**Hand-over after the customer visit: 1.5 kW AC servo motor with absolute encoder**

The customer sells servo amplifiers and motors through a web shop to machine builders and repair shops. They need a motor for feed axes and belt drives, about 20,000 a year. Factory cost should stay near US$230.

**Output**
- 7.16 N m at 2000 rpm, 21.6 N m peak, 3000 rpm top speed. No fan or holding brake.
- Cogging below 2% of rated torque.
- 17-bit absolute position. The amplifier's battery keeps the turn count when power is off.
- Their amplifier gives three phases at 200 V, 11 A continuous and 30 A peak.

**Fit**
- 130 mm square flange, 110 h7 pilot 3 mm high, four M8 screws on a 145 mm circle, tightened from behind.
- Plain shaft end 24 h6, 50 mm usable, tip 55 mm from the mounting face.
- Up to 190 mm behind the face. Only on the connector side may anything stand outside the flange's square, up to 125 mm from the axis.
- At most 10 kg.
- Their cables fit box receptacles MS3102A22-23P (power) and MS3102A20-29P (encoder). Both must face the same side.

**Duty**
- 980 N across the shaft tip and 490 N along it together, for 20,000 h at 2000 rpm.
- Full output in 40 °C air on a painted aluminium plate, 300 x 300 x 12 mm, with the winding below 130 °C.
- IP65 with plugs mated, except at the shaft opening.

**Shipping and service**
- Returns today are mostly dented connector threads, dirty pins and scratched shafts. Whatever protects them must stay on in the carton and come off by hand.
- Repair shops want to replace a broken power connector without opening the motor itself.

## Design

## What the shaft asks for

Rated power is 7.16 N m × 209 rad/s = 1,500 W. The hardest mechanical case is belt pull: 980 N at the tip with 490 N along the shaft. The hardest electrical cases are 21.6 N m within 30 A, and 3000 rpm from 200 V. I aim at 0.8 N m per ampere, so 9 A rated and 27 A peak.

## Choices that decide the length and the cost

| Choice | Taken | Alternative | Why it loses |
|---|---|---|---|
| Torque | Direct drive, 8 poles | Smaller motor with a 3:1 reducer | It must turn at 9,000 rpm, and adds backlash and cost |
| Winding | 12 coils, one per tooth | Distributed winding | Crossing a 37 mm pole pitch at 45° lifts the end turns 18 mm, against 7 mm. The motor grows from 170 to 192 mm |
| Stator core | Star of teeth inside a yoke | Whole sheets, wound through slot mouths | The open mouths raise cogging |
| Housing | Extrusion between two die-castings | Die-cast housing | It needs a deep die with a long core, and the alloy conducts about half as well |
| Encoder | Own spindle and bearings | Disc on the motor shaft | 10 µm of movement in the rear bearing is 13 counts |

## Torque from closed slots

The stator is 120 mm outside, with a 78 mm bore and 75 mm of iron. The rotor is 76 mm, which leaves a 1 mm gap.

Each coil has 19 turns of 1.3 mm wire, and four coils in series give 76 turns a phase. At 0.8 N m/A the linkage is 0.8 / (1.5 × 4 × 1.414) = 0.094 Wb. With winding and skew factors of 0.866 and 0.966 that takes 1.48 mWb a pole, or 0.65 T over a pole of 30.6 × 75 mm. Surface magnets 4 mm thick can supply this. At 3000 rpm the motor generates about 145 V between lines, under the 200 V available.

Bridges 0.8 mm thick join the tooth tips, so no slot is open to the rotor. They leak some flux, and I pay for that in magnet. Twelve teeth and eight poles cog 24 times a turn, every 15°. Two magnet rows set 7.5° apart therefore cancel the main part. The rear half of the rotor core is the same sheet turned over, so one die serves both rows.

Closed slots can't be wound from inside. The bobbins are wound off the core and slide onto the teeth from outside, then the yoke is pressed over them. A drilled ring board behind the coils makes the series links and the star point, which saves linking 24 coil ends with loose wires.

## Bearings for the belt pull

The bearing centres are 106.5 mm apart and the tip overhangs the front one by 70.5 mm.

- Front: 980 × 177 / 106.5 = 1,629 N.
- Rear: 980 × 70.5 / 106.5 = 649 N.

The rear bearing floats and is preloaded with 90 N by a wave washer, so the front one sees up to 580 N axially. Its equivalent load is 0.56 × 1,629 + 1.9 × 580 = 2,014 N. A 6306 of 29.6 kN then lasts (29.6 / 2.014)³ = 3,170 million turns, or 26,000 h. A 6206 of about 20 kN would last 10,000 h at best. The rear bearing is a 6204.

A keeper plate clamps the front outer ring by its snap ring. Its four M3 screws at 0.5 N m pull about 830 N each, against 490 N of thrust; what their locking patches take of the torque has to be measured and added. The shaft's most stressed section is the 23.4 mm undercut at the shoulder: 980 N × 50 mm / 1,258 mm³ = 39 MPa in bending. Even a notch factor of 3 makes that only 117 MPa, under half the 250 MPa or so that C45 bears in endless reversed bending.

## A housing that grows away from its stator

Aluminium grows faster than the core. The housing is shrunk on with 0.2 mm of interference; at 100 °C, 0.2 − 120 × 11×10⁻⁶ × 80 = 0.09 mm is left. I estimate that this holds 90 N m, still to be tested. A pin only clocks the stator as it drops in.

Four long M5 bolts clamp both brackets to the housing. They stand beside the corners, not on the diagonals, so each corner can be recessed for a mounting screw. A 13 mm M8 head has 1.6 mm of room there.

## Reading 131,072 places behind a hot motor

The disc carries 128 numbered lines, and the sensor parts each into 1,024. One count is 0.74 µm at the track, so the spindle runs in two preloaded 688 bearings. A PEEK Oldham disc takes up misalignment; its slots are 0.04 mm narrower than the tangs, so there is no backlash. I expect the board to reach about 95 °C, so its components need 105 °C grades.

## Connectors, leads and water

The power receptacle's solder cups reach 10.5 mm below its seat, and there is no such depth over the stator. A hollow pedestal provides it. The three phase leads and the earth lead loop inside with at least 35 mm of slack, so the receptacle lifts clear for soldering. Bare lands round the pedestal's screws earth pedestal and shell, and also set the squeeze of both gaskets.

The six-wire encoder harness has a service loop and a keyed plug. O-rings close both housing ends and the cover. Bonded seals sit under the eight screws that enter the sealed room. A 30 x 45 x 7 lip seal faces the driven machine.

## Pieces and processes at 20,000 a year

| Pieces | Material | Process and what it asks |
|---|---|---|
| Brackets, encoder cover | A380 | Die-cast with draft; 0.5 mm stock where turned |
| Pedestal | A380 | Die-cast to size, no machining |
| Housing | 6063-T6 | Extruded, so one section throughout; sawn and bored |
| Star, yoke and rotor sheets | M400-50A | Progressive dies, bonding varnish |
| Bobbins | PBT-GF30 | Moulded with a side core |
| Phase separators | Aramid paper | Die-cut |
| Shaft; spindle | C45; stainless 303 | Turned, seats ground |
| Encoder base | PPS-GF40 | Moulded; seat and pilot turned in one chucking |
| Keeper; balance rings; slit mask | S355; brass; stainless 304 | Stamped |
| Body bolts | 23MnB4 | Headed, thread rolled, hardened |
| Shipping caps and shaft sleeve | LDPE | Moulded |
| Pedestal gasket; power gasket | NBR; CR rubber | Moulded with its grommet; die-cut |
| Coupling disc | PEEK | Moulded |
| Coils | Enamelled copper | Wound on the bobbins |
| Ring board, encoder board | FR4 | Made as circuit boards |

Bearings, magnets, seals, receptacles, code disc, sensor and small screws are bought.

## Building and repairing it

1. Wind the bobbins and slide them on the star, add the separators, press on the yoke, solder the ring board and varnish.
2. Drop the stator into the hot housing. Draw the leads up, fit the pedestal and solder the power receptacle.
3. Build the rotor with its rear bearing, then press the front bracket and its bearing onto the shaft. The circlip goes in through the seal's empty seat.
4. Insert the rotor, close the rear bracket and press in the seal.
5. Fit the coupling and encoder, plug in the harness with the cover held alongside, and close the cover.

To replace the power receptacle, remove four screws outside. They also hold the pedestal, so its gasket must be checked.

## Verdict on each target

- **Rated torque, peak and current:** to be tested. By the sums, 9 A and 27 A; warm magnets raise the rated current to about 9.8 A and, in proportion, the peak to about 29.5 A, close to the 30 A limit. Saturation at the peak comes on top and has to be worked out before release; if it takes the last 0.5 A, the core must grow longer.
- **3000 rpm:** to be tested under load. Without load the motor generates 145 V of the 200 V.
- **Cogging:** to be tested; estimated below 1%.
- **17 bits:** met as resolution, 128 × 1,024; accuracy is to be tested. Keeping the turn count on the amplifier's battery is to be tested too, once the board has its counter and RS-485 driver, which aren't in the model yet, and pulses the 20 mA diode to spare the battery; unplugging the encoder cable cuts the battery off and means homing again.
- **Flange, pilot, shaft and receptacles:** met: 130 mm square with four 9 mm holes on 145 mm; 110 h7, 3 mm high; 24 h6, 50 mm long; 22-23P and 20-29P, both on top.
- **Length:** met, 170 mm. **Connector height:** met, 112.2 mm with its cap. **Body within the flange:** met, 129 mm.
- **Mass:** met, 9 kg of the 10 allowed: by volume about 3.2 for the stator, 3.7 for rotor and bearings, 2.1 for the rest.
- **Bearing life:** met by calculation for fatigue, 26,000 h at the front bearing; the grease's life in the warm motor is to be tested.
- **Winding temperature:** to be tested; estimated at 118 °C. A bare plate adds 10 to 14 K, which uses up the margin and can reach 132 °C; the data sheet must ask for a painted plate or give a lower torque for a bare one.
- **IP65:** to be tested. The shaft opening is excepted.
- **Shipping:** to be tested. Both connectors' threads end 2 + 12 = 14 mm below the rim, so the push-on caps reach 14 mm down and cover pins and threads; 12 mm would leave the last 2 mm bare. A soft pull-off sleeve runs from the shaft's shoulder to past its tip and covers all 55 − 5 = 50 mm. A rubber ring 5.5 mm wide would leave the tip to the carton. That caps and sleeve stay on in the carton and come off by hand is to be tested.
- **Power connector replaced from outside:** met, but its four leads have to be soldered.
- **US$230:** not costed; quotes for bought parts and tooled pieces must settle it before release. The extruded housing, the single rotor sheet, the as-cast pedestal and the ring board serve it.

design.py (build123d, millimetres) builds the pieces and their assembly, and ends with product, the parts list, where each made piece names the folder of its shop programs. Its other words: bodies: what moves as one, the first standing still; joins: how the copies of a body hold; joints: a tree, each at 0 in the pose drawn; loose: taken away before the rest moves; flexible: thin and springy; cables: drawn only; order: each copy with the way it comes from, and how far; show: about six seconds of the product at work; stands: false if it is held, hung or bolted down; mounted: what a wall, door or bench holds; in_place: wound, tied or threaded where it sits; yearly: how many are made in a year; spec: the ratings, loads, sizes and flows of such a product; drives: what moves each axis; tools: tool points with their payload. Part 1 of 2:

FILE: design.py
"""AC servo motor, 1.5 kW, 7.16 N m at 2000 rpm, 130 mm flange, 17-bit absolute encoder."""
import functools
import math

from build123d import *


# Stations along the motor's axis count from the mounting face, positive toward the shaft's tip.
FLANGE = 130
AXIS_HEIGHT = FLANGE / 2
STOCK = 0.5  # on cast faces that are machined
LEAD_IN = 0.5
TIGHT, CORE_TIGHT = 0.06, 0.05  # interference of the balance rings and of the rotor core
SHRINK = 0.2  # of the housing on the stator, fitted at 160 C; at 100 C 0.09 is left, which holds 90 N m
SEAT_TIGHT, SPINDLE_TIGHT = 0.01, 0.004  # bearing seats k5
PLAY, SPIGOT_PLAY = 0.04, 0.08  # of small pilots, and of the housing's spigots H7/f7
PIN_TIGHT = 0.02  # of dowels in their reamed holes
PITCH = {3: 0.5, 4: 0.7, 5: 0.8}
CLEARANCE = {3: 3.4, 5: 5.5}
DRILL_POINT = 140

# Front bracket
FLANGE_CORNER_D, FLANGE_T, FLANGE_EDGE_R = 165, 12, 3
FRONT_SEAM, NECK_BEVEL, CORNER_BACK_R = -15.5, 2, 1
MOUNT_PCD, MOUNT_HOLE = 145, 9  # 4 x M8
PILOT_D, PILOT_H, PILOT_INSIDE = 110, 3, 103  # pilot 110 h7
WEB_FRONT, WEB_BACK = -1.5, -5
SEAL_D, SEAL_W, SEAL_BOSS_D, SEAL_STOP_D = 45, 7, 53, 42  # shaft seal 30 x 45 x 7
FRONT_BEARING = (30, 72, 19)  # 6306 NR
SNAP_RING_D, SNAP_RING_T, SNAP_RING_SUNK = 78.6, 1.7, 3.5  # its snap ring, ISO 464, on the front flank of its groove
SNAP_ROOM_D, SNAP_ROOM_GAP = 80, 0.5  # the hub's recess clears the snap ring, so that the outer ring seats on its shoulder
FRONT_BEARING_AT, FRONT_HUB_D, FRONT_SHOULDER_D = -6, 82, 65
COLLAR_AT = FRONT_BEARING_AT - FRONT_BEARING[2]
KEEPER_AT = COLLAR_AT + SNAP_RING_SUNK
SNAP_ROOM_AT = KEEPER_AT + SNAP_RING_T + SNAP_ROOM_GAP
KEEPER_NIP = 0.5  # the snap ring stands proud of its hub, so that the keeper clamps the outer ring by it
KEEPER_SIDE, KEEPER_BORE, KEEPER_T, KEEPER_R, KEEPER_PCD, KEEPER_BOSS_D = 106, 72.6, 3, 48, 89, 9
KEEPER_PIN_PCD, KEEPER_PIN_D, KEEPER_PIN_L, KEEPER_PIN_SUNK, KEEPER_PIN_BOSS_D = 86, 3, 8, 5, 7.5  # two dowels locate the keeper
RIB_T, FRONT_RIB_END = 3, -13
FRONT_ROOM_D, FRONT_LEDGE = 109, -15
POCKET_FROM_D, POCKET_WALL, MOUNT_BOSS_D, BOLT_BOSS_D = 115, 3, 18, 10  # pockets in the mounting face
SPIGOT_L, SPIGOT_WALL = 5, 3
CORD, GLAND_W, GLAND_DEPTH, GLAND_AT = 1.5, 2, 1.15, 1.3  # O-rings and their grooves, ISO 3601

# Housing
BODY, BODY_SHOULDER, RECESS_R, BODY_EDGE_R = 129, 84, 12, 1.5
HOUSING_L = 112
GROOVE_FIRST, GROOVE_PITCH, GROOVE_W, GROOVE_DEPTH, GROOVE_R, GROOVES = 24.75, 6, 3.8, 2, 0.8, 3
BOLT_PCD, BOLT_ANGLE, BOLT_WASHER_T = 133, 60, 1.6
BOLT_L, BOLT_THREAD, BOLT_SHANK = 130, 22, 4.5  # M5, made to this length, torqued to 2.5 N m
BOLT_HEAD_D, BOLT_HEAD_H, BOLT_KEY, BOLT_SOCKET = 8.5, 5, 4, 2.8
BOLT_WAY_D = 6
STATOR_D, REAR_BORE, EXTRUDED_BORE = 120, 118, 116.5
LEAD_SLOT_AT, LEAD_SLOT_W, LEAD_SLOT_L = -116, 12, 20
PIN_AT, PIN_D, PIN_L = -86.5, 4, 8  # the pin that clocks the stator as it drops in, under the pedestal
REAR_SEAM = FRONT_SEAM - HOUSING_L

# Rear bracket; its heights count from the seam
REAR_T = 3.5
REAR_FACE = REAR_SEAM - REAR_T
REAR_BEARING = (20, 47, 14)  # 6204
REAR_BEARING_AT, REAR_HUB_D, REAR_HOLE_D = -115, 55, 18
WAVE_OD, WAVE_ID, WAVE_T, WAVE_H = 46.6, 39.2, 0.6, 2.2  # 3.9 high when free, 90 N
REAR_HUB_H, REAR_BOSS_D, REAR_BOSS_H = 12, 7.5, 5.5
COVER_SPIGOT_D, COVER_SPIGOT_H = 82, 2.5
ENCODER_PILOT_D, ENCODER_PILOT_H = 48, 4.5
COVER_PCD, ENCODER_PCD, ENCODER_ANGLE = 99, 62, 30

# Stator
SHEET, SHEETS, TEETH = 0.5, 150, 12
CORE_L = SHEET * SHEETS
CORE_FRONT = -34
CORE_REAR = CORE_FRONT - CORE_L
STATOR_BORE, TOOTH_W, TIP_Y, TIP_SHOULDER, YOKE_Y, SLOT_R = 78, 12, 40.7, 0.6, 52.7, 0.5
BRIDGE_T, BRIDGE_W = 0.8, 2  # bridges join the tooth tips to a star and close the slots: cogging is under 1% of the rated torque
TOOTH_SUNK, TOOTH_PLAY, TOOTH_TIGHT = 1, 0.04, 0.02  # each tooth ends in a seat of the yoke
NOTCH_W, NOTCH_DEPTH = 4.3, 1.8  # two grooves run along the yoke: one on the stator's pin, one for the fixture
BOBBIN_FLANK, BOBBIN_FLANGE, BOBBIN_SADDLE, BOBBIN_H, BOBBIN_GAP = 7.15, 1.1, 3, 8, 0.1
BOBBIN_TONGUE_W, BOBBIN_SHOULDER, BOBBIN_DRAFT = 12.6, 1.2, 0.55  # the flanges give 2.3 of creepage to the iron or more
SEPARATOR_T, SEPARATOR_W = 0.5, 14.4  # aramid paper between the two phases of each slot
WIRE_D, WIRE_PITCH, WIRE_BEND_R, ROWS = 1.3, 1.4, 2.8, 7  # bare, and over the enamel; 19 turns in three layers
WIRE_LIFT = WIRE_PITCH / 2
LEAD_JOG, LEAD_TAIL = 2.8, 1
LINK_BOARD_D, LINK_BOARD_HOLE, BOARD_T, WIRE_HOLE = 114, 64, 1.6, 1.6
TERMINAL_Y, TERMINAL_PITCH, TERMINAL_D, TERMINAL_H, TERMINAL_PIN = 36, 7, 3.6, 3.2, 1.4

# Rotor
SHAFT_D, SHAFT_TIP, SHAFT_SHOULDER = 24, 55, 5  # shaft end 24 h6, 50 long
UNDERCUT_R, UNDERCUT_DEPTH, UNDERCUT_L, UNDERCUT_ANGLE = 0.6, 0.3, 2.5, 15  # DIN 509 E, so that a hub seats on the shoulder
COLLAR_D, CORE_SEAT_D, REAR_SHOULDER_D = 39, 36, 26
ROTOR_D, BAND_T, MAGNET_T, MAGNET_W, POLES, SKEW = 76, 0.3, 4, 23, 8, 7.5
ROTOR_CORE_R = ROTOR_D / 2 - BAND_T - MAGNET_T
POLE_RIB_W, POLE_RIB_H = 2.4, 1
KEY_W, KEY_H, KEY_L, KEY_SUNK, KEYWAY_TOP = 10, 8, 70, 5, 21.3  # DIN 6885 A
BALANCE_D, BALANCE_T = 74, 4
CLIP_30 = dict(groove=28.6, slot=1.6, t=1.5, lug=5, back=3.5, hole=2, wide=4, gap=4.2)  # DIN 471
CENTRE_DEPTH = 3.5  # 60 degree centre in the tip
SLEEVE_AT, SLEEVE_T, SLEEVE_GRIP_L, SLEEVE_DRAFT = SHAFT_TIP + 0.5, 1.5, 15, 0.5  # the shipping sleeve covers the whole shaft end

# Encoder and its cover; their heights count rearward from the rear bracket's face
COUPLING_D, COUPLING_L, COUPLING_AT, TANG_W, TANG_H, TANG_GAP = 11, 7.5, 1.2, 3, 3, 0.4  # Oldham coupling
TANG_NIP = 0.04  # the slots are narrower than the tangs, so that there is no backlash
SPINDLE_BEARING = (8, 16, 5)  # 688 with radial clearance C3, so that the press fit leaves play for the wave washer to take up
SPINDLE_BEARING_AT, SPACER_D, SPACER_L = 9.5, 10, 1.5  # a spacer parts the inner rings
PRELOAD_OD, PRELOAD_ID, PRELOAD_T = 15.8, 12.6, 0.2  # the wave washer between the outer rings: 2.3 high when free, 10 N
SPINDLE_BEARINGS = [SPINDLE_BEARING_AT, SPINDLE_BEARING_AT + SPINDLE_BEARING[2] + SPACER_L]
SPINDLE_SHOULDER_AT = SPINDLE_BEARINGS[1] + SPINDLE_BEARING[2]
SPINDLE_SHOULDER_D, SPINDLE_FLANGE_D, SPINDLE_FLANGE_T = 9.5, 15, 1.5
DISC_AT, DISC_D, DISC_T, TRACK_R = 24, 36, 1, 15.5
DISC_PLAY = 0.3  # room to centre the disc by its track, on the turning spindle, before its adhesive is cured
BASE_D, BASE_WALL, DECK_AT, DECK_T, BASE_HUB_D = 53, 2.2, 17, 2.2, 20.5
BASE_STOCK = 0.3  # on the moulding's turned faces
BASE_EAR_T, BASE_EAR_W, BASE_SLOT_L = 3, 12, 7  # the slots trim the electrical angle
POST_PCD, POST_D, POST_HOLE = 44, 5.5, 1.9
ENCODER_BOARD_AT, ENCODER_BOARD_D, BOARD_SCREW_HOLE = 27.7, 52, 2.4
SENSOR = (6, 9, 2)
DISC_LINES, MASK_T = 128, 0.2  # the sensor parts each line in 1024 by its sine and cosine
MASK_FIELDS, FIELD_SLITS, FINE_TRACK = 4, 2, (15.5, 17.1)  # fields at 0, 90, 180 and 270 degrees of a line
CODE_CELLS, CODE_TRACK = 9, (13.6, 14.8)  # seven whole cells number a line, and the window always shows eight
LED_D, LED_FLANGE_D, LED_H = 8, 8.7, 5.5  # its lens gives a parallel beam over all the mask's openings
LED_PITCH, LED_LEAD, LED_PAD_R, LED_HOLE = 2.54, 0.5, 21.6, 0.9
SOCKET_AT, SOCKET, PLUG = 20, (10.75, 4.1, 4.25), (8.5, 5.7, 2.8)  # JST GH, 6 ways
COVER_L, COVER_D, COVER_WALL, COVER_EDGE_R = 39, 73, 2.5, 1.5
COVER_COLLAR_D, COVER_COLLAR_L = 90, 17
COVER_EAR_D, COVER_EAR_T = 8, 5.5
NECK_W, NECK_TOP = 37, 59.5
NECK_HOLE, NECK_BOSS_D = 32, 5.6
COVER_THREAD, NECK_THREAD = (5.5, 7), (6.5, 8)  # M3: tapped and drilled depth

# Pedestal and receptacles: MIL-DTL-5015 box mounts, shell 22 with 1-3/8-18 UNEF and shell 20 with 1-1/4-18 UNEF
GASKET_T, GASKET_SET = 1, 0.8  # free and squeezed
GASKET_PLAY, GROMMET_WALL, GROMMET_L = 0.2, 0.85, 6
WINDOW_FROM, WINDOW_TO, WINDOW_W = -7.5, 27, 23.6
POWER_AT, SIGNAL_AT = -101.5, -150.5
POWER = dict(flange=41, holes=31.75, thread=34.9, rim=33, bore=30.3, rear=31.5, top=111, cap=39.3, pin=2.4)
SIGNAL = dict(flange=38, holes=29.4, thread=31.75, rim=29.8, bore=27, rear=28.5, top=81.5, cap=35.4, pin=1.6)
SHELL_FLANGE_T, SHELL_CORNER_R, SHELL_RIM_L, SHELL_THREAD_L = 2.7, 4, 2, 12
SHELL_REAR_L, INSERT_FACE, CUP_L, PIN_SUNK = 6, 5, 4.5, 3
POWER_PIN_R, SIGNAL_PIN_R = 7.6, (9, 4.6)
CAP_T, CAP_DEPTH = 1.2, SHELL_RIM_L + SHELL_THREAD_L  # the skirt covers the whole thread
CAP_RIM_W, CAP_PANEL_DEPTH, CAP_PIP_D = 2.5, 0.2, 6
CAP_PLAY, CAP_RIBS, CAP_RIB_R, CAP_NIP, CAP_RAMP = 0.5, 6, 0.7, 0.35, 2  # the ribs still grip a class 2A thread at its low limit
PEDESTAL_H, PEDESTAL_WALL, PEDESTAL_TOP_T, PEDESTAL_R = 24.2, 2.4, 2.5, 3
PEDESTAL_FOOT = dict(half=21.7, rear=-23, cheek=29.5, nose=32.3)
PEDESTAL_TOP = dict(half=20.5, rear=-21, cheek=25, nose=27.3)
PEDESTAL_HOLE, PEDESTAL_BOSS_D = 32.5, 9
FOOT_LAND_D, TOP_LAND_D, LAND_PLAY = 7, 5.8, 0.2  # bare lands round the screws earth pedestal and shell, and set the gaskets' squeeze
PEDESTAL_AT = BODY / 2 + GASKET_SET
POWER_SEAT = PEDESTAL_AT + PEDESTAL_H + GASKET_SET
SIGNAL_SEAT = NECK_TOP + GASKET_SET
WASHER_T, LOCK_WASHER_T, SEAL_WASHER_T = 0.5, 0.8, 1
EARTH_AT, EARTH_WASHER_T = (-103.5, 7.5), 0.9  # on a spot that is kept free of paint
LUG_T, LUG_W, LUG_L, LUG_BARREL, LUG_BORE = 0.8, 8, 12, 5, 2.3  # DIN 46234 4-2.5
LUG_TUBE = LUG_BORE + 2 * LUG_T

ABOVE = (Align.CENTER, Align.CENTER, Align.MIN)
BELOW = (Align.CENTER, Align.CENTER, Align.MAX)


def tan(degrees):
    return math.tan(math.radians(degrees))


def polar(radius, degrees):
    return radius * math.cos(math.radians(degrees)), radius * math.sin(math.radians(degrees))


def circle_of(pcd, count, first=0):
    return [polar(pcd / 2, first + 360 * k / count) for k in range(count)]


def square_of(side):
    return circle_of(side * math.sqrt(2), 4, 45)


def repeated(corners, count, first=0):
    """The corners (x, y, radius) of one sector, repeated round the axis."""
    turns = [polar(1, first + 360 * k / count) for k in range(count)]
    return [(x * c - y * s, x * s + y * c, r) for c, s in turns for x, y, r in corners]


def outline(corners, plane=Plane.XY):
    """A sketch through corners (x, y) or (x, y, radius)."""
    with BuildSketch(plane) as sketch:
        with BuildLine():
            Polyline(*[c[:2] for c in corners], close=True)
        make_face()
        for radius in sorted({c[2] for c in corners if len(c) > 2} - {0}):
            places = [c[:2] for c in corners if c[2:] == (radius,)]
            fillet([v for v in sketch.vertices() if any(math.dist((v.X, v.Y), p) < 1e-5 for p in places)], radius)
    return sketch.sketch


def section(corners):
    """A half section (r, z) for a revolve about z."""
    return outline(corners, Plane.XZ)


def blind_hole(size, depth, core, drilled):
    """From z = 0 down: tapped or reamed to its size and depth, and drilled further."""
    with BuildPart() as hole:
        revolve(section([(0, 0), (size / 2, 0), (size / 2, -depth), (core / 2, -depth), (core / 2, -drilled), (0, -drilled - core / 2 / tan(DRILL_POINT / 2))]), Axis.Z)
    return hole.part


def tapped_hole(size, thread, drilled):
    return blind_hole(size, thread, size - PITCH[size], drilled)


BOLTS = circle_of(BOLT_PCD, 4, BOLT_ANGLE)
SPARE_WAYS = circle_of(BOLT_PCD, 4, 90 - BOLT_ANGLE)
MOUNTS = circle_of(MOUNT_PCD, 4, 45)
KEEPER_SCREWS = circle_of(KEEPER_PCD, 4, 45)
KEEPER_PINS = circle_of(KEEPER_PIN_PCD, 2, 90)
COVER_SCREWS = circle_of(COVER_PCD, 4, 45)
ENCODER_SCREWS = circle_of(ENCODER_PCD, 3, ENCODER_ANGLE)
POSTS = circle_of(POST_PCD, 3, 60)


def spigot_corners(d, seam, way):
    """A spigot with its O-ring groove, from its root on the seam to its chamfered end."""
    r = (d - SPIGOT_PLAY) / 2
    steps = [(r, 0), (r, GLAND_AT), (d / 2 - GLAND_DEPTH, GLAND_AT), (d / 2 - GLAND_DEPTH, GLAND_AT + GLAND_W), (r, GLAND_AT + GLAND_W), (r, SPIGOT_L - LEAD_IN), (r - LEAD_IN, SPIGOT_L)]
    return [(x, seam + way * z) for x, z in steps]


# ---------------------------------------------------------------- frame

def flange_outline():
    with BuildSketch(Plane.XY.offset(STOCK)) as face:
        Rectangle(FLANGE, FLANGE)
        Circle(FLANGE_CORNER_D / 2, mode=Mode.INTERSECT)
        fillet(face.vertices(), FLANGE_EDGE_R)
    return face.sketch


def on_flange_rim(edge):
    x, y, _ = edge.center()
    return max(abs(x), abs(y)) > FLANGE / 2 - 1 or math.hypot(x, y) > FLANGE_CORNER_D / 2 - 1


@functools.cache
def face_pockets():
    """Eight pockets core out the flange: deep ones along the flats, shallow ones round the mounting holes."""
    with BuildSketch(Plane.XY.offset(STOCK)) as plan:
        Rectangle(FLANGE - 2 * POCKET_WALL, FLANGE - 2 * POCKET_WALL)
        Circle(FLANGE_CORNER_D / 2 - POCKET_WALL, mode=Mode.INTERSECT)
        Circle(POCKET_FROM_D / 2, mode=Mode.SUBTRACT)
        with PolarLocations(MOUNT_PCD / 2 + MOUNT_BOSS_D / 2, 4, 45):
            SlotCenterToCenter(MOUNT_BOSS_D, MOUNT_BOSS_D, mode=Mode.SUBTRACT)
        for first in (BOLT_ANGLE, 90 - BOLT_ANGLE):
            with PolarLocations(BOLT_PCD / 2, 4, first):
                Rectangle(2 * MOUNT_BOSS_D, RIB_T, mode=Mode.SUBTRACT)
        with PolarLocations(BOLT_PCD / 2 + BOLT_BOSS_D / 2, 4, BOLT_ANGLE):
            SlotCenterToCenter(BOLT_BOSS_D, BOLT_BOSS_D, mode=Mode.SUBTRACT)
        fillet(plan.vertices(), 1.2)
    with BuildPart() as pockets:
        for face in plan.sketch.faces():
            in_corner = min(abs(face.center().X), abs(face.center().Y)) > BODY_SHOULDER / 4
            extrude(face, amount=STOCK + (FLANGE_T if in_corner else -FRONT_SEAM) - POCKET_WALL, dir=(0, 0, -1), taper=3)
    return pockets.part


@functools.cache
def front_casting():
    seam, top, hub_end = FRONT_SEAM - STOCK, PILOT_H + STOCK, KEEPER_AT + KEEPER_NIP - STOCK
    spigot, spigot_end = STATOR_D / 2 + STOCK, FRONT_SEAM - SPIGOT_L - STOCK
    room, seat, seal = STATOR_D / 2 - SPIGOT_WALL, FRONT_BEARING[1] / 2 - STOCK, SEAL_D / 2 - STOCK
    recess, floor = SNAP_ROOM_D / 2 - STOCK, SNAP_ROOM_AT - STOCK
    with BuildPart() as casting:
        extrude(flange_outline(), amount=seam - STOCK, taper=1)
        # the corners are set back for the heads of the mounting screws
        inner, far = BODY_SHOULDER / 2, FLANGE
        for corners in [repeated([(inner, inner, RECESS_R), (far, inner, 0), (far, far, 0), (inner, far, 0)], 1, 90 * k) for k in range(4)]:
            extrude(outline(corners, Plane.XY.offset(-FLANGE_T)), amount=seam + FLANGE_T - 1, taper=-4, mode=Mode.SUBTRACT)
        chamfer(casting.edges().filter_by(on_flange_rim).filter_by_position(Axis.Z, seam + 1, -FLANGE_T - 1), NECK_BEVEL)
        fillet(casting.edges().filter_by(on_flange_rim).filter_by_position(Axis.Z, -FLANGE_T - 0.1, -FLANGE_T + 0.1), CORNER_BACK_R)
        Cylinder(STATOR_D / 2 - 1, FLANGE, mode=Mode.SUBTRACT)
        # seal boss, web, pilot ring, spigot and bearing hub
        revolve(section([
            (SEAL_STOP_D / 2 - STOCK, WEB_BACK), (SEAL_STOP_D / 2 - STOCK + 0.1, PILOT_H - SEAL_W + STOCK), (seal - 0.3, PILOT_H - SEAL_W + STOCK), (seal, top),
            (SEAL_BOSS_D / 2, top), (SEAL_BOSS_D / 2 + 0.4, WEB_FRONT, 1.5), (PILOT_INSIDE / 2 - 0.4, WEB_FRONT, 1.5), (PILOT_INSIDE / 2, top),
            (PILOT_D / 2 + STOCK - 0.1, top), (PILOT_D / 2 + STOCK + 0.1, STOCK), (spigot + 0.1, STOCK), (spigot + 0.1, seam), (spigot - 0.1, spigot_end),
            (room, spigot_end), (room - 0.4, FRONT_LEDGE, 1), (FRONT_ROOM_D / 2, FRONT_LEDGE, 1), (FRONT_ROOM_D / 2 - 0.5, WEB_BACK, 1.5), (FRONT_HUB_D / 2 + 0.6, WEB_BACK, 1.5), (FRONT_HUB_D / 2, hub_end),
            (recess + 0.1, hub_end), (recess - 0.1, floor),
            (seat + 0.2, floor), (seat - 0.4, FRONT_BEARING_AT - STOCK), (FRONT_SHOULDER_D / 2 - STOCK, FRONT_BEARING_AT - STOCK), (FRONT_SHOULDER_D / 2 - STOCK - 0.2, WEB_BACK)]), Axis.Z)
        with BuildSketch(Plane.XY.offset(WEB_BACK)):
            with PolarLocations((FRONT_HUB_D + FRONT_ROOM_D) / 4, 8):
                Rectangle((FRONT_ROOM_D - FRONT_HUB_D) / 2 + 3, RIB_T + 0.5)
        extrude(amount=FRONT_RIB_END - WEB_BACK, taper=3)
        with Locations(*[(x, y, WEB_BACK) for x, y in KEEPER_SCREWS]):
            Cone(KEEPER_BOSS_D / 2 - 0.3, KEEPER_BOSS_D / 2 + 0.3, WEB_BACK - hub_end, align=BELOW)
        with Locations(*[(x, y, WEB_BACK) for x, y in KEEPER_PINS]):
            Cone(KEEPER_PIN_BOSS_D / 2 - 0.3, KEEPER_PIN_BOSS_D / 2 + 0.3, WEB_BACK - hub_end, align=BELOW)
        # cored holes
        with Locations(*[(x, y, WEB_FRONT) for x, y in KEEPER_SCREWS]):
            Cone(2.1, 1.4, WEB_FRONT - hub_end, align=BELOW, mode=Mode.SUBTRACT)
        with Locations(*[(x, y, STOCK) for x, y in MOUNTS]):
            Cone(MOUNT_HOLE / 2 - 0.9, MOUNT_HOLE / 2 - 0.3, FLANGE_T + STOCK, align=BELOW, mode=Mode.SUBTRACT)
        with Locations(*[(x, y, seam) for x, y in BOLTS]):
            Cone(1.95, 1.3, STOCK - seam, align=ABOVE, mode=Mode.SUBTRACT)
        add(face_pockets(), mode=Mode.SUBTRACT)
    return casting.part


def make_front_bracket():
    hub_end, seat, seal = KEEPER_AT + KEEPER_NIP, FRONT_BEARING[1] / 2, SEAL_D / 2
    pilot, far = (PILOT_D - 0.02) / 2, FLANGE_CORNER_D
    with BuildPart() as bracket:
        add(front_casting())
        # turned in two chuckings: spigot, seam, bearing seat; then mounting face, pilot, seal seat
        revolve(section([
            (0, -far), (far, -far), (far, FRONT_SEAM), *spigot_corners(STATOR_D, FRONT_SEAM, -1), (PILOT_INSIDE / 2, FRONT_SEAM - SPIGOT_L), (PILOT_INSIDE / 2, hub_end),
            (SNAP_ROOM_D / 2, hub_end), (SNAP_ROOM_D / 2, SNAP_ROOM_AT),
            (seat + LEAD_IN, SNAP_ROOM_AT), (seat, SNAP_ROOM_AT + LEAD_IN), (seat, FRONT_BEARING_AT), (FRONT_SHOULDER_D / 2, FRONT_BEARING_AT), (FRONT_SHOULDER_D / 2, WEB_BACK),
            (SEAL_STOP_D / 2, WEB_BACK), (SEAL_STOP_D / 2, PILOT_H - SEAL_W), (seal, PILOT_H - SEAL_W), (seal, PILOT_H - 1), (seal + 0.4, PILOT_H),
            (pilot - LEAD_IN, PILOT_H), (pilot, PILOT_H - LEAD_IN), (pilot, 0), (far, 0), (far, far), (0, far)]), Axis.Z, mode=Mode.SUBTRACT)
        with Locations(*MOUNTS):
            Hole(MOUNT_HOLE / 2)
        with Locations(*KEEPER_SCREWS):
            Hole(CLEARANCE[3] / 2)
        with Locations(*BOLTS):
            Hole(5 / 2)
        with Locations(*[Location((x, y, hub_end), (180, 0, 0)) for x, y in KEEPER_PINS]):
            add(blind_hole(KEEPER_PIN_D - PIN_TIGHT, KEEPER_PIN_SUNK, KEEPER_PIN_D - 0.2, KEEPER_PIN_SUNK + 1), mode=Mode.SUBTRACT)
    return bracket.part


def body_corners(grooved):
    """The outline of housing and rear bracket: four flats, with a recess at each corner."""
    half, shoulder = BODY / 2, BODY_SHOULDER / 2
    middles = sorted(side * (GROOVE_FIRST + GROOVE_PITCH * k) for side in (-1, 1) for k in range(GROOVES)) if grooved else []
    grooves = [(half - deep, y + side * GROOVE_W / 2, GROOVE_R) for y in middles for side, deep in ((-1, 0), (-1, GROOVE_DEPTH), (1, GROOVE_DEPTH), (1, 0))]
    return repeated([(half, -shoulder, BODY_EDGE_R), *grooves, (half, shoulder, BODY_EDGE_R), (shoulder, shoulder, RECESS_R)], 4)


PEDESTAL_SCREWS = [(POWER_AT + x, y) for x, y in square_of(POWER["holes"])]


def make_housing():
    front, rear, stop = STATOR_D / 2, REAR_BORE / 2, CORE_REAR - FRONT_SEAM
    with BuildPart() as housing:
        extrude(outline(body_corners(True)), amount=-HOUSING_L)
        with Locations(*BOLTS, *SPARE_WAYS):
            Hole(BOLT_WAY_D / 2)
        # the stator stops on the step of the bore
        revolve(section([(0, 0), (front + LEAD_IN, 0), (front, -1), (front, stop), (rear, stop), (rear, 1 - HOUSING_L), (rear + LEAD_IN, -HOUSING_L), (0, -HOUSING_L)]), Axis.Z, mode=Mode.SUBTRACT)
        top = Plane((0, BODY / 2, -FRONT_SEAM), x_dir=(0, 0, 1), z_dir=(0, 1, 0))
        with BuildSketch(top):
            with Locations((LEAD_SLOT_AT, 0)):
                SlotOverall(LEAD_SLOT_L, LEAD_SLOT_W, rotation=90)
            with Locations(*PEDESTAL_SCREWS):
                Circle(3 / 2)
            with Locations(EARTH_AT):
                Circle(4 / 2)
            with Locations((PIN_AT, 0)):
                Circle((PIN_D - PIN_TIGHT) / 2)
        extrude(amount=-BODY / 4, mode=Mode.SUBTRACT)
    return housing.part


def bolt_corners(thread):
    """The body bolt's outline (r, z), with this diameter along its thread."""
    shank, head, run_out = BOLT_SHANK / 2, BOLT_HEAD_D / 2, BOLT_THREAD - BOLT_L
    return [(0, -BOLT_L), (shank - 0.35, -BOLT_L), (thread / 2, 0.6 - BOLT_L), (thread / 2, run_out - 0.25), (shank, run_out), (shank, -0.2), (shank + 0.2, 0),
            (head, 0), (head, BOLT_HEAD_H - 0.4), (head - 0.4, BOLT_HEAD_H), (0, BOLT_HEAD_H)]


def make_body_bolt():
    with BuildPart() as bolt:
        revolve(section(bolt_corners(5)), Axis.Z)
        with BuildSketch(Plane.XY.offset(BOLT_HEAD_H)):
            RegularPolygon(BOLT_KEY / 2, 6, major_radius=False)
        extrude(amount=-BOLT_SOCKET, mode=Mode.SUBTRACT)
    return bolt.part


REAR_FLOOR = REAR_BEARING_AT - REAR_BEARING[2] - WAVE_H - REAR_SEAM


@functools.cache
def rear_casting():
    spigot, room, seat = REAR_BORE / 2 + STOCK, REAR_BORE / 2 - SPIGOT_WALL, REAR_BEARING[1] / 2 - STOCK
    back, step, pilot = -REAR_T - STOCK, -REAR_T - COVER_SPIGOT_H - STOCK, -REAR_T - ENCODER_PILOT_H - STOCK
    dish, hole = COVER_SPIGOT_D / 2 - REAR_T, REAR_HOLE_D / 2 - STOCK
    with BuildPart() as casting:
        extrude(outline(body_corners(False), Plane.XY.offset(STOCK)), amount=back - STOCK, taper=2)
        Cylinder(REAR_BORE / 2 - 1, FLANGE, mode=Mode.SUBTRACT)
        # bearing hub, dished middle, spigot, and the steps for cover and encoder
        revolve(section([
            (hole, pilot), (hole + 0.3, REAR_FLOOR + STOCK), (seat - 0.4, REAR_FLOOR + STOCK), (seat + 0.2, REAR_HUB_H + STOCK),
            (REAR_HUB_D / 2, REAR_HUB_H + STOCK), (REAR_HUB_D / 2 + 0.6, -COVER_SPIGOT_H, 1.5), (dish - 1, -COVER_SPIGOT_H, 1.5), (dish + 1, 0, 1.5),
            (room - 0.4, 0, 1.5), (room, SPIGOT_L + STOCK), (spigot - 0.1, SPIGOT_L + STOCK), (spigot + 0.1, STOCK), (spigot + 0.1, back),
            (COVER_SPIGOT_D / 2 + STOCK + 0.1, back), (COVER_SPIGOT_D / 2 + STOCK - 0.1, step), (ENCODER_PILOT_D / 2 + STOCK + 0.1, step), (ENCODER_PILOT_D / 2 + STOCK - 0.1, pilot)]), Axis.Z)
        with BuildSketch(Plane.XY.offset(-COVER_SPIGOT_H)):
            with PolarLocations((REAR_HUB_D / 2 + room) / 2, 4, 45):
                Rectangle(room - REAR_HUB_D / 2 + 3, RIB_T + 0.5)
        extrude(amount=COVER_SPIGOT_H + SPIGOT_L - 1, taper=3)
        with Locations(*COVER_SCREWS):
            Cone(REAR_BOSS_D / 2 + 0.3, REAR_BOSS_D / 2, REAR_BOSS_H, align=ABOVE)
        with Locations(*[(x, y, -COVER_SPIGOT_H) for x, y in ENCODER_SCREWS]):
            Cone(REAR_BOSS_D / 2, REAR_BOSS_D / 2 - 0.2, COVER_SPIGOT_H, align=ABOVE)
    return casting.part


def make_rear_bracket():
    seat, far = (REAR_BEARING[1] + 0.02) / 2, FLANGE_CORNER_D
    cover, pilot = (COVER_SPIGOT_D - PLAY) / 2, (ENCODER_PILOT_D - PLAY) / 2
    step, end = -REAR_T - COVER_SPIGOT_H, -REAR_T - ENCODER_PILOT_H
    with BuildPart() as bracket:
        add(rear_casting())
        # turned in two chuckings: seam, spigot, bearing seat; then the back with its two steps
        revolve(section([
            (0, far), (far, far), (far, 0), *spigot_corners(REAR_BORE, 0, 1), (REAR_BORE / 2 - SPIGOT_WALL - 1, SPIGOT_L), (REAR_BORE / 2 - SPIGOT_WALL - 1, REAR_HUB_H),
            (seat + LEAD_IN, REAR_HUB_H), (seat, REAR_HUB_H - LEAD_IN), (seat, REAR_FLOOR), (WAVE_ID / 2 - 1, REAR_FLOOR), (REAR_HOLE_D / 2, REAR_FLOOR), (REAR_HOLE_D / 2, end),
            (pilot - LEAD_IN, end), (pilot, end + LEAD_IN), (pilot, step), (cover - LEAD_IN, step), (cover, step + LEAD_IN), (cover, -REAR_T), (far, -REAR_T), (far, -far), (0, -far)]), Axis.Z, mode=Mode.SUBTRACT)
        with Locations(*BOLTS):
            Hole(CLEARANCE[5] / 2)
        with Locations(*ENCODER_SCREWS):
            Hole(3 / 2)
        with Locations(*[Location((x, y, -REAR_T), (180, 0, 0)) for x, y in COVER_SCREWS]):
            add(tapped_hole(3, *COVER_THREAD), mode=Mode.SUBTRACT)
    return bracket.part


KEEPER_CORNERS = [(x, y, KEEPER_R) for x, y in square_of(KEEPER_SIDE)]
KEEPER_SLOT_W, KEEPER_SLOT_L = KEEPER_PIN_D + 0.15, 0.5  # closed slots for the dowels, so that the rim carries the clamp past them


def make_keeper():
    with BuildPart() as keeper:
        with BuildSketch():
            add(outline(KEEPER_CORNERS))
            Circle(KEEPER_BORE / 2, mode=Mode.SUBTRACT)
            with PolarLocations((KEEPER_PIN_PCD + KEEPER_SLOT_L) / 2, len(KEEPER_PINS), 90):
                SlotCenterToCenter(KEEPER_SLOT_L, KEEPER_SLOT_W, mode=Mode.SUBTRACT)
        extrude(amount=KEEPER_T)
        with Locations(*KEEPER_SCREWS):
            Hole(3 / 2)
    return keeper.part


def pedestal_outline(size, z, inset=0):
    """Straight sides and back, and a bowed nose toward the flange."""
    half, rear, cheek, nose = size["half"] - inset, size["rear"] + inset, size["cheek"] - inset, size["nose"] - inset
    with BuildSketch(Plane.XY.offset(z)) as sketch:
        with BuildLine():
            Polyline((cheek, half), (rear, half), (rear, -half), (cheek, -half))
            ThreePointArc((cheek, -half), (nose, 0), (cheek, half))
        make_face()
        fillet(sketch.vertices(), max(PEDESTAL_R - inset, 1))
    return sketch.sketch


def pedestal_room():
    """The room for the leads, less the four columns that the screws pass through."""
    ceiling, far = PEDESTAL_H - PEDESTAL_TOP_T, PEDESTAL_FOOT["nose"]
    near, wide = (POWER["holes"] - PEDESTAL_BOSS_D) / 2, (POWER["holes"] + PEDESTAL_BOSS_D) / 2
    with BuildPart() as room:
        loft([pedestal_outline(PEDESTAL_FOOT, 0, PEDESTAL_WALL), pedestal_outline(PEDESTAL_TOP, ceiling, PEDESTAL_WALL)])
        fillet(room.faces().sort_by(Axis.Z)[-1].edges(), 0.8)
        for side in (-1, 1):
            for x0, x1 in ((-far, -near), (near, wide)):
                column = [(x0, side * near, 4), (x1, side * near, 4), (x1, side * far, 0), (x0, side * far, 0)]
                extrude(outline(column[::side], Plane.XY.offset(ceiling)), amount=-ceiling, taper=1.8, mode=Mode.SUBTRACT)
    return room.part


def make_pedestal():
    ceiling, screws = PEDESTAL_H - PEDESTAL_TOP_T, square_of(POWER["holes"])
    with BuildPart() as pedestal:
        loft([pedestal_outline(PEDESTAL_FOOT, 0), pedestal_outline(PEDESTAL_TOP, PEDESTAL_H)])
        fillet(pedestal.faces().sort_by(Axis.Z)[-1].edges(), 0.5)
        add(pedestal_room(), mode=Mode.SUBTRACT)
        with Locations((0, 0, ceiling)):
            Cone(PEDESTAL_HOLE / 2 + 0.15, PEDESTAL_HOLE / 2, PEDESTAL_TOP_T, align=ABOVE, mode=Mode.SUBTRACT)
        with Locations(*screws):
            Cone(FOOT_LAND_D / 2 - 0.05, FOOT_LAND_D / 2, GASKET_SET, align=BELOW)
        with Locations(*[(x, y, PEDESTAL_H) for x, y in screws]):
            Cone(TOP_LAND_D / 2, TOP_LAND_D / 2 - 0.05, GASKET_SET, align=ABOVE)
        with Locations(*[(x, y, -GASKET_SET) for x, y in screws]):
            Cone(CLEARANCE[3] / 2 + 0.7, CLEARANCE[3] / 2, PEDESTAL_H + 2 * GASKET_SET, align=ABOVE, mode=Mode.SUBTRACT)
    return pedestal.part


def make_pedestal_gasket():
    """Its collar lines the housing's slot as the phase leads' grommet; the window clears the earth lug, the stator's pin and the two front lands."""
    long, wide = LEAD_SLOT_L - 0.1, LEAD_SLOT_W - 0.1
    with BuildPart() as gasket:
        extrude(pedestal_outline(PEDESTAL_FOOT, 0), amount=GASKET_T)
        with BuildSketch():
            with Locations((LEAD_SLOT_AT - POWER_AT, 0)):
                SlotOverall(long, wide, rotation=90)
        extrude(amount=-GROMMET_L)
        with BuildSketch(Plane.XY.offset(GASKET_T)):
            with Locations((LEAD_SLOT_AT - POWER_AT, 0)):
                SlotOverall(long - 2 * GROMMET_WALL, wide - 2 * GROMMET_WALL, rotation=90)
        extrude(amount=-GROMMET_L - GASKET_T, mode=Mode.SUBTRACT)
        with BuildSketch():
            with Locations(((WINDOW_FROM + WINDOW_TO) / 2, 0)):
                RectangleRounded(WINDOW_TO - WINDOW_FROM, WINDOW_W, 2)
            with Locations(*square_of(POWER["holes"])):
                Circle((FOOT_LAND_D + LAND_PLAY) / 2)
            with Locations((POWER["holes"] / 2, 0)):
                Rectangle(FOOT_LAND_D + LAND_PLAY, POWER["holes"])
        extrude(amount=GASKET_T, mode=Mode.SUBTRACT)
    return gasket.part


NECK_AT = REAR_FACE - SIGNAL_AT
NECK_SEAT = Plane((0, NECK_TOP, NECK_AT), x_dir=(1, 0, 0), z_dir=(0, 1, 0))


def cover_room():
    mouth, drum, step, end = COVER_SPIGOT_D / 2 - STOCK, COVER_D / 2 - COVER_WALL, COVER_COLLAR_L - COVER_WALL, COVER_L - COVER_WALL
    with BuildPart() as room:
        revolve(section([(0, -STOCK), (mouth + 0.2, -STOCK), (mouth - 0.4, step, 1.5), (drum + 0.4, step, 1.5), (drum - 0.4, end, 1.5), (0, end)]), Axis.Z)
    return room.part


@functools.cache
def cover_shell():
    """The cover as the two halves of its die form it, before the side core."""
    collar, drum = COVER_COLLAR_D / 2, COVER_D / 2
    with BuildPart() as shell:
        revolve(section([(0, -STOCK), (collar, -STOCK), (collar - 0.4, COVER_COLLAR_L, 1), (drum + 0.4, COVER_COLLAR_L, 1), (drum, COVER_L, COVER_EDGE_R), (0, COVER_L)]), Axis.Z)
        with BuildSketch(Plane.XZ.offset(-NECK_TOP)):
            with BuildLine():
                Polyline((-NECK_W / 2, -STOCK), (NECK_W / 2, -STOCK), (NECK_W / 2 - 0.6, COVER_L - 1), (0.6 - NECK_W / 2, COVER_L - 1), close=True)
            make_face()
            fillet(vertices().group_by(Axis.Y)[-1], SHELL_CORNER_R - 1)
        extrude(amount=NECK_TOP / 2 + 5)
        with BuildSketch(Plane.XY.offset(-STOCK)):
            with PolarLocations(COVER_PCD / 2 - COVER_EAR_D / 2, 4, 45):
                SlotCenterToCenter(COVER_EAR_D, COVER_EAR_D + 0.4)
        extrude(amount=COVER_EAR_T + STOCK, taper=2.5)
        add(cover_room(), mode=Mode.SUBTRACT)
        with Locations(*[(x, y, -STOCK) for x, y in COVER_SCREWS]):
            Cone(CLEARANCE[3] / 2 + 0.4, CLEARANCE[3] / 2, COVER_EAR_T + STOCK, align=ABOVE, mode=Mode.SUBTRACT)
    return shell.part


def neck_core():
    """A square way for the harness, with a column in each corner for the receptacle's screws."""
    wall, column = NECK_HOLE / 2, (SIGNAL["holes"] - NECK_BOSS_D) / 2
    with BuildPart() as core:
        extrude(outline(repeated([(wall, column, 1.5), (column, column, 2.5), (column, wall, 1.5)], 4), NECK_SEAT), amount=-NECK_TOP / 2 - 1, taper=1.2)
    return core.part


@functools.cache
def cover_casting():
    with BuildPart() as casting:
        add(cover_shell())
        add(neck_core(), mode=Mode.SUBTRACT)
    return casting.part


COVER_BORE_L, COVER_GLAND_R = COVER_SPIGOT_H + 1, COVER_SPIGOT_D / 2 + GLAND_W + 0.1


def make_encoder_cover():
    far = FLANGE_CORNER_D
    with BuildPart() as cover:
        add(cover_casting())
        # turned: the mouth, the O-ring's recess and the bore that centres it
        revolve(section([(0, -far), (far, -far), (far, 0), (COVER_GLAND_R, 0), (COVER_GLAND_R, GLAND_DEPTH), (COVER_SPIGOT_D / 2 + 0.3, GLAND_DEPTH), (COVER_SPIGOT_D / 2, GLAND_DEPTH + 0.3),
                         (COVER_SPIGOT_D / 2, COVER_BORE_L), (0, COVER_BORE_L)]), Axis.Z, mode=Mode.SUBTRACT)
        with Locations(NECK_SEAT):
            with Locations(*square_of(SIGNAL["holes"])):
                add(tapped_hole(3, *NECK_THREAD), mode=Mode.SUBTRACT)
    return cover.part


# ---------------------------------------------------------------- stator

HALF_TOOTH = 180 / TEETH
TOOTH_END = YOKE_Y + TOOTH_SUNK


def mirrored(side):
    """Corners on both sides of the x axis, from those on its +y side."""
    return [(x, -y, r) for x, y, r in side] + side[::-1]


def star_corners():
    """Twelve teeth with parallel flanks, open to the outside, so that wound bobbins slide on."""
    bridge = STATOR_BORE / 2 + BRIDGE_T
    tip = polar(bridge, HALF_TOOTH - math.degrees(math.asin(BRIDGE_W / 2 / bridge)))
    return repeated(mirrored([(*tip, 0.3), (TIP_Y, TOOTH_W / 2 + TIP_SHOULDER, 0), (TIP_Y, TOOTH_W / 2, 0), (TOOTH_END + TOOTH_TIGHT, TOOTH_W / 2, 0.4)]), TEETH)


def yoke_corners():
    """The yoke's opening: a flat behind each bobbin, with a seat for the tooth."""
    seat = (TOOTH_W + TOOTH_PLAY) / 2
    return repeated([*mirrored([(YOKE_Y, seat, 0.25), (TOOTH_END, seat, 0.25)]), (YOKE_Y, YOKE_Y * tan(HALF_TOOTH), SLOT_R)], TEETH)


NOTCH = [(side * NOTCH_W / 2, STATOR_D / 2 + y, 0.3) for y, side in ((-NOTCH_DEPTH, 1), (1, 1), (1, -1), (-NOTCH_DEPTH, -1))]
NOTCHES = [repeated(NOTCH, 1, turn) for turn in (0, 180)]


def make_stator_lamination():
    with BuildPart() as sheet:
        with BuildSketch():
            add(outline(star_corners()))
            Circle(STATOR_BORE / 2, mode=Mode.SUBTRACT)
        extrude(amount=SHEET)
    return sheet.part


def make_yoke_lamination():
    with BuildPart() as sheet:
        with BuildSketch():
            Circle((STATOR_D + SHRINK) / 2)
            for corners in (yoke_corners(), *NOTCHES):
                add(outline(corners), mode=Mode.SUBTRACT)
        extrude(amount=SHEET)
    return sheet.part


def bobbin_window(past=0):
    """The room for the tooth. It widens toward the bore: that is its lead-in, and the draft of a side core that leaves along -y."""
    with BuildPart() as window:
        with BuildSketch(Plane.XZ.offset(-YOKE_Y)):
            Rectangle(TOOTH_W + TOOTH_PLAY, CORE_L + 2 * BOBBIN_GAP)
        extrude(amount=YOKE_Y - TIP_Y + past, taper=-BOBBIN_DRAFT)
    return window.part


def flange_reach(y):
    """Half the width of a flange whose inner face lies at y: it ends on the separator."""
    return y * tan(HALF_TOOTH) - SEPARATOR_T / 2 / math.cos(math.radians(HALF_TOOTH))


def make_bobbin():
    """One closed piece round the tooth, wound off the core. The coil's first lead passes beside the outer flange's tongue."""
    outer, end = YOKE_Y - BOBBIN_FLANGE, CORE_L / 2 + BOBBIN_SADDLE
    with BuildPart() as bobbin:
        for y, past, reach in ((TIP_Y, BOBBIN_H, flange_reach(TIP_Y)), (outer, BOBBIN_H, BOBBIN_TONGUE_W / 2), (outer, BOBBIN_SHOULDER, flange_reach(outer))):
            with BuildSketch(Plane.YZ):
                with Locations((y, 0)):
                    Rectangle(BOBBIN_FLANGE, CORE_L + 2 * past, align=(Align.MIN, Align.CENTER))
            extrude(amount=reach, both=True, taper=BOBBIN_DRAFT)
        corner = WIRE_BEND_R - WIRE_LIFT
        saddle = repeated([(BOBBIN_FLANK, end - 0.1, corner), (0, end, 0), (-BOBBIN_FLANK, end - 0.1, corner)], 2)
        extrude(outline(saddle, Plane.XZ.offset(-TIP_Y - BOBBIN_FLANGE / 2)), amount=outer - TIP_Y, dir=(0, 1, 0))
        add(bobbin_window(), mode=Mode.SUBTRACT)
    return bobbin.part


SEPARATOR_CORNERS = [(x * (CORE_L / 2 + BOBBIN_H - 0.5), y * SEPARATOR_W / 2, 1) for x, y in ((1, -1), (1, 1), (-1, 1), (-1, -1))]


def make_separator():
    with BuildPart() as separator:
        extrude(outline(SEPARATOR_CORNERS), amount=SEPARATOR_T)
    return separator.part


def coil_corners():
    """The wire's way round a tooth that points along y; z = 0 is the middle of the core, the leads leave toward -z."""
    x = [BOBBIN_FLANK + WIRE_LIFT + WIRE_PITCH * k for k in range(3)]
    z = [CORE_L / 2 + BOBBIN_SADDLE + WIRE_LIFT + WIRE_PITCH * k for k in range(3)]
    y = [TIP_Y + BOBBIN_FLANGE + WIRE_LIFT + WIRE_PITCH * k for k in range(ROWS)]
    tail, jog = -CORE_L / 2 - BOBBIN_H - BOARD_T - LEAD_TAIL, -CORE_L / 2 - BOBBIN_SADDLE + 1
    # each pass along a slot: side, layer, row, and the layer of the end turn that follows it
    passes = [(side, 0, row, int(side < 0 and row == 0)) for row in reversed(range(ROWS)) for side in (1, -1)]
    passes += [(1, 1, 0, 1)] + [(side, 1, row, 1 + (side > 0 and row == ROWS - 1)) for row in range(1, ROWS) for side in (-1, 1)]
    passes += [(-1, 2, ROWS - 1, 2)] + [(side, 2, row, 2) for row in reversed(range(1, ROWS - 1)) for side in (1, -1)]
    way = [(x[0], y[-1] + LEAD_JOG, tail), (x[0], y[-1] + LEAD_JOG, jog - LEAD_JOG), (x[0], y[-1], jog)]
    for (side, layer, row, level), (_, next_layer, next_row, _) in zip(passes, passes[1:]):
        way += [(side * x[layer], y[row], side * z[level]), (-side * x[next_layer], y[next_row], side * z[level])]
    return way + [(*way[-1][:2], tail)]


def make_coil():
    with BuildPart() as coil:
        with BuildLine() as way:
            FilletPolyline(*coil_corners(), radius=WIRE_BEND_R)
        with BuildSketch(Plane(coil_corners()[0], z_dir=(0, 0, 1))):
            Circle(WIRE_D / 2)
        sweep(path=way.wire())
    return coil.part


# The connection board looks rearward, so its x is the stator's -x. For each tooth: its coil's outer and inner lead.
COIL_PADS = [[(-x, y) for x, y, _ in repeated([coil_corners()[0], coil_corners()[-1]], 1, 360 * k / TEETH)] for k in range(TEETH)]
TERMINALS = [(TERMINAL_PITCH * k, TERMINAL_Y) for k in (-1, 0, 1)]


def make_connection_board():
    with BuildPart() as board:
        with BuildSketch():
            Circle(LINK_BOARD_D / 2)
            Circle(LINK_BOARD_HOLE / 2, mode=Mode.SUBTRACT)
            with Locations(*[pad for pads in COIL_PADS for pad in pads], *TERMINALS):
                Circle(WIRE_HOLE / 2, mode=Mode.SUBTRACT)
        extrude(amount=BOARD_T)
    return board.part


def dowel(diameter, length):
    """ISO 2338."""
    with BuildPart() as pin:
        Cylinder(diameter / 2, length, align=ABOVE)
        chamfer(pin.edges().filter_by(GeomType.CIRCLE), diameter / 10)
    return pin.part


def make_solder_terminal():
    with BuildPart() as terminal:
        Cylinder(TERMINAL_D / 2, TERMINAL_H, align=ABOVE)
        Cylinder(TERMINAL_PIN / 2, BOARD_T + 0.5, align=BELOW)
    return terminal.part


# ---------------------------------------------------------------- rotor

SHAFT_REAR = REAR_BEARING_AT - REAR_BEARING[2]
SHAFT_END = REAR_FACE - COUPLING_AT - TANG_H + TANG_GAP
KEY_AT = CORE_FRONT - CORE_L / 2


UNDERCUT_FLOOR = SHAFT_D / 2 - UNDERCUT_DEPTH
UNDERCUT = [(SHAFT_D / 2, SHAFT_SHOULDER + UNDERCUT_L), (UNDERCUT_FLOOR, SHAFT_SHOULDER + UNDERCUT_L - UNDERCUT_DEPTH / tan(UNDERCUT_ANGLE)), (UNDERCUT_FLOOR, SHAFT_SHOULDER, UNDERCUT_R)]

def shaft_corners():
    """The shaft's outline (r, z) from its tip to its rear end."""
    end, front, rear, seat = SHAFT_D / 2, (FRONT_BEARING[0] + SEAT_TIGHT) / 2, (REAR_BEARING[0] + SEAT_TIGHT) / 2, CORE_SEAT_D / 2
    groove, clip, seat_end = CLIP_30["groove"] / 2, FRONT_BEARING_AT, CORE_REAR - BALANCE_T - LEAD_IN
    return [(end - 1, SHAFT_TIP), (end, SHAFT_TIP - 1), *UNDERCUT, (front - 0.6, SHAFT_SHOULDER), (front, SHAFT_SHOULDER - 1.5),
            (front, clip + CLIP_30["slot"]), (groove, clip + CLIP_30["slot"]), (groove, clip), (front, clip), (front, COLLAR_AT),
            (COLLAR_D / 2, COLLAR_AT), (COLLAR_D / 2, CORE_FRONT + BALANCE_T), (seat, CORE_FRONT + BALANCE_T), (seat, seat_end + LEAD_IN), (seat - LEAD_IN, seat_end),
            (REAR_SHOULDER_D / 2, seat_end), (REAR_SHOULDER_D / 2, REAR_BEARING_AT), (rear, REAR_BEARING_AT), (rear, SHAFT_REAR + LEAD_IN), (rear - LEAD_IN, SHAFT_REAR),
            (COUPLING_D / 2, SHAFT_REAR), (COUPLING_D / 2, SHAFT_END + 0.3), (COUPLING_D / 2 - 0.3, SHAFT_END)]


def make_shaft():
    with BuildPart() as shaft:
        revolve(section([(0, SHAFT_TIP - CENTRE_DEPTH), (CENTRE_DEPTH * tan(30), SHAFT_TIP), *shaft_corners(), (0, SHAFT_END)]), Axis.Z)
        with BuildSketch(Plane((0, CORE_SEAT_D / 2 - KEY_SUNK, KEY_AT), x_dir=(0, 0, 1), z_dir=(0, 1, 0))):
            SlotOverall(KEY_L, KEY_W)
        extrude(amount=KEY_H, mode=Mode.SUBTRACT)
        # the tang that drives the encoder
        with Locations(*[(0, side * (TANG_W + COUPLING_D) / 2, SHAFT_END) for side in (-1, 1)]):
            Box(2 * COUPLING_D, COUPLING_D, TANG_H, align=ABOVE, mode=Mode.SUBTRACT)
    return shaft.part


def make_key():
    with BuildPart() as key:
        with BuildSketch():
            SlotOverall(KEY_L, KEY_W)
        extrude(amount=KEY_H)
        chamfer(key.faces().filter_by(Axis.Z).edges(), LEAD_IN)
    return key.part


ROTOR_BORE = CORE_SEAT_D - CORE_TIGHT
KEYWAY_CORNERS = [(side * (KEY_W + 0.1) / 2, y, 0.3) for side, y in ((1, KEY_W), (1, KEYWAY_TOP), (-1, KEYWAY_TOP), (-1, KEY_W))]


def make_rotor_lamination():
    """The poles stand half the skew off the keyway, so the rear half of the stack is the same sheet turned over."""
    with BuildPart() as sheet:
        with BuildSketch():
            Circle(ROTOR_CORE_R)
            with PolarLocations(ROTOR_CORE_R, POLES, (SKEW + 360 / POLES) / 2):
                Rectangle(2 * POLE_RIB_H, POLE_RIB_W)
            Circle(ROTOR_BORE / 2, mode=Mode.SUBTRACT)
            add(outline(KEYWAY_CORNERS), mode=Mode.SUBTRACT)
        extrude(amount=SHEET)
    return sheet.part


def make_magnet():
    with BuildPart() as magnet:
        with BuildSketch():
            Circle(ROTOR_CORE_R + MAGNET_T)
            Circle(ROTOR_CORE_R + 0.02, mode=Mode.SUBTRACT)
            Rectangle(MAGNET_W, ROTOR_D, align=(Align.CENTER, Align.MIN), mode=Mode.INTERSECT)
        extrude(amount=CORE_L / 2 - 0.1)
    return magnet.part


def tube(bore, outside, length):
    with BuildPart() as part:
        Cylinder(outside / 2, length, align=ABOVE)
        Hole(bore / 2)
    return part.part


def make_magnet_band():
    return tube(ROTOR_D - 2 * BAND_T, ROTOR_D, CORE_L)


def make_balance_ring():
    with BuildPart() as ring:
        add(tube(CORE_SEAT_D - TIGHT, BALANCE_D, BALANCE_T))
        chamfer(ring.faces().sort_by(Axis.Z)[-1].inner_wires()[0].edges(), LEAD_IN)
    return ring.part


def make_shaft_sleeve():
    """It stops on the shaft's shoulder. Ribs like the shipping caps' grip the shaft near its tip, and let the air out between them."""
    bore, deep = (SHAFT_D + CAP_PLAY) / 2, SLEEVE_AT - SHAFT_SHOULDER
    mouth, slim = bore + deep * tan(SLEEVE_DRAFT), CAP_RIB_R - SLEEVE_GRIP_L * tan(SLEEVE_DRAFT)
    with BuildPart() as sleeve:
        revolve(section([(0, 0), (bore, 0, 0.3), (mouth, -deep), (mouth + SLEEVE_T, -deep), (bore + SLEEVE_T, SLEEVE_T, 1), (0, SLEEVE_T)]), Axis.Z)
        with PolarLocations(SHAFT_D / 2 - CAP_NIP + CAP_RIB_R, CAP_RIBS):
            Cone(slim, CAP_RIB_R, SLEEVE_GRIP_L, align=BELOW)
            with Locations((0, 0, -SLEEVE_GRIP_L)):
                Cone(0.1, slim, CAP_RAMP, align=BELOW)
    return sleeve.part


# ---------------------------------------------------------------- encoder

def make_coupling():
    """The middle disc of the Oldham coupling, with a slot across each face."""
    with BuildPart() as disc:
        with BuildSketch(Plane.XY.offset(COUPLING_L / 2)):
            Circle(COUPLING_D / 2)
        extrude(amount=COUPLING_L / 2, both=True, taper=1)
        half = (TANG_W - TANG_NIP) / 2
        wall = [(half + 0.3, 0), (half, 0.3), (half, TANG_H)]
        slot = wall + [(-x, z) for x, z in reversed(wall)]
        extrude(outline(slot, Plane.YZ), amount=COUPLING_D, both=True, mode=Mode.SUBTRACT)
        extrude(section([(x, COUPLING_L - z) for x, z in slot]), amount=COUPLING_D, both=True, mode=Mode.SUBTRACT)
    return disc.part


SPINDLE_END = COUPLING_AT + COUPLING_L - TANG_H + TANG_GAP


def spindle_corners():
    seat, flange = (SPINDLE_BEARING[0] + SPINDLE_TIGHT) / 2, DISC_AT - SPINDLE_FLANGE_T
    pilot, top = (SPINDLE_BEARING[0] - DISC_PLAY) / 2, DISC_AT + DISC_T + 0.5
    return [(seat - 0.3, SPINDLE_END), (seat, SPINDLE_END + 0.3), (seat, SPINDLE_SHOULDER_AT),
            (SPINDLE_SHOULDER_D / 2, SPINDLE_SHOULDER_AT), (SPINDLE_SHOULDER_D / 2, flange), (SPINDLE_FLANGE_D / 2, flange), (SPINDLE_FLANGE_D / 2, DISC_AT), (pilot, DISC_AT), (pilot, top - 0.3), (pilot - 0.3, top)]


def make_spindle():
    with BuildPart() as spindle:
        revolve(section([(0, SPINDLE_END), *spindle_corners(), (0, spindle_corners()[-1][1])]), Axis.Z)
        with Locations(*[(side * (TANG_W + COUPLING_D) / 2, 0, SPINDLE_END) for side in (-1, 1)]):
            Box(COUPLING_D, 2 * COUPLING_D, TANG_H, align=ABOVE, mode=Mode.SUBTRACT)
    return spindle.part


def make_code_disc():
    return tube(SPINDLE_BEARING[0], DISC_D, DISC_T)


BASE_HUB_AT, BASE_HUB_END, BASE_SHOULDER_D = SPINDLE_BEARING_AT - 0.5, SPINDLE_SHOULDER_AT + 1, 14.4
BASE_SEAT_D, BASE_PILOT_END = SPINDLE_BEARING[1] + 0.03, ENCODER_PILOT_H + 1
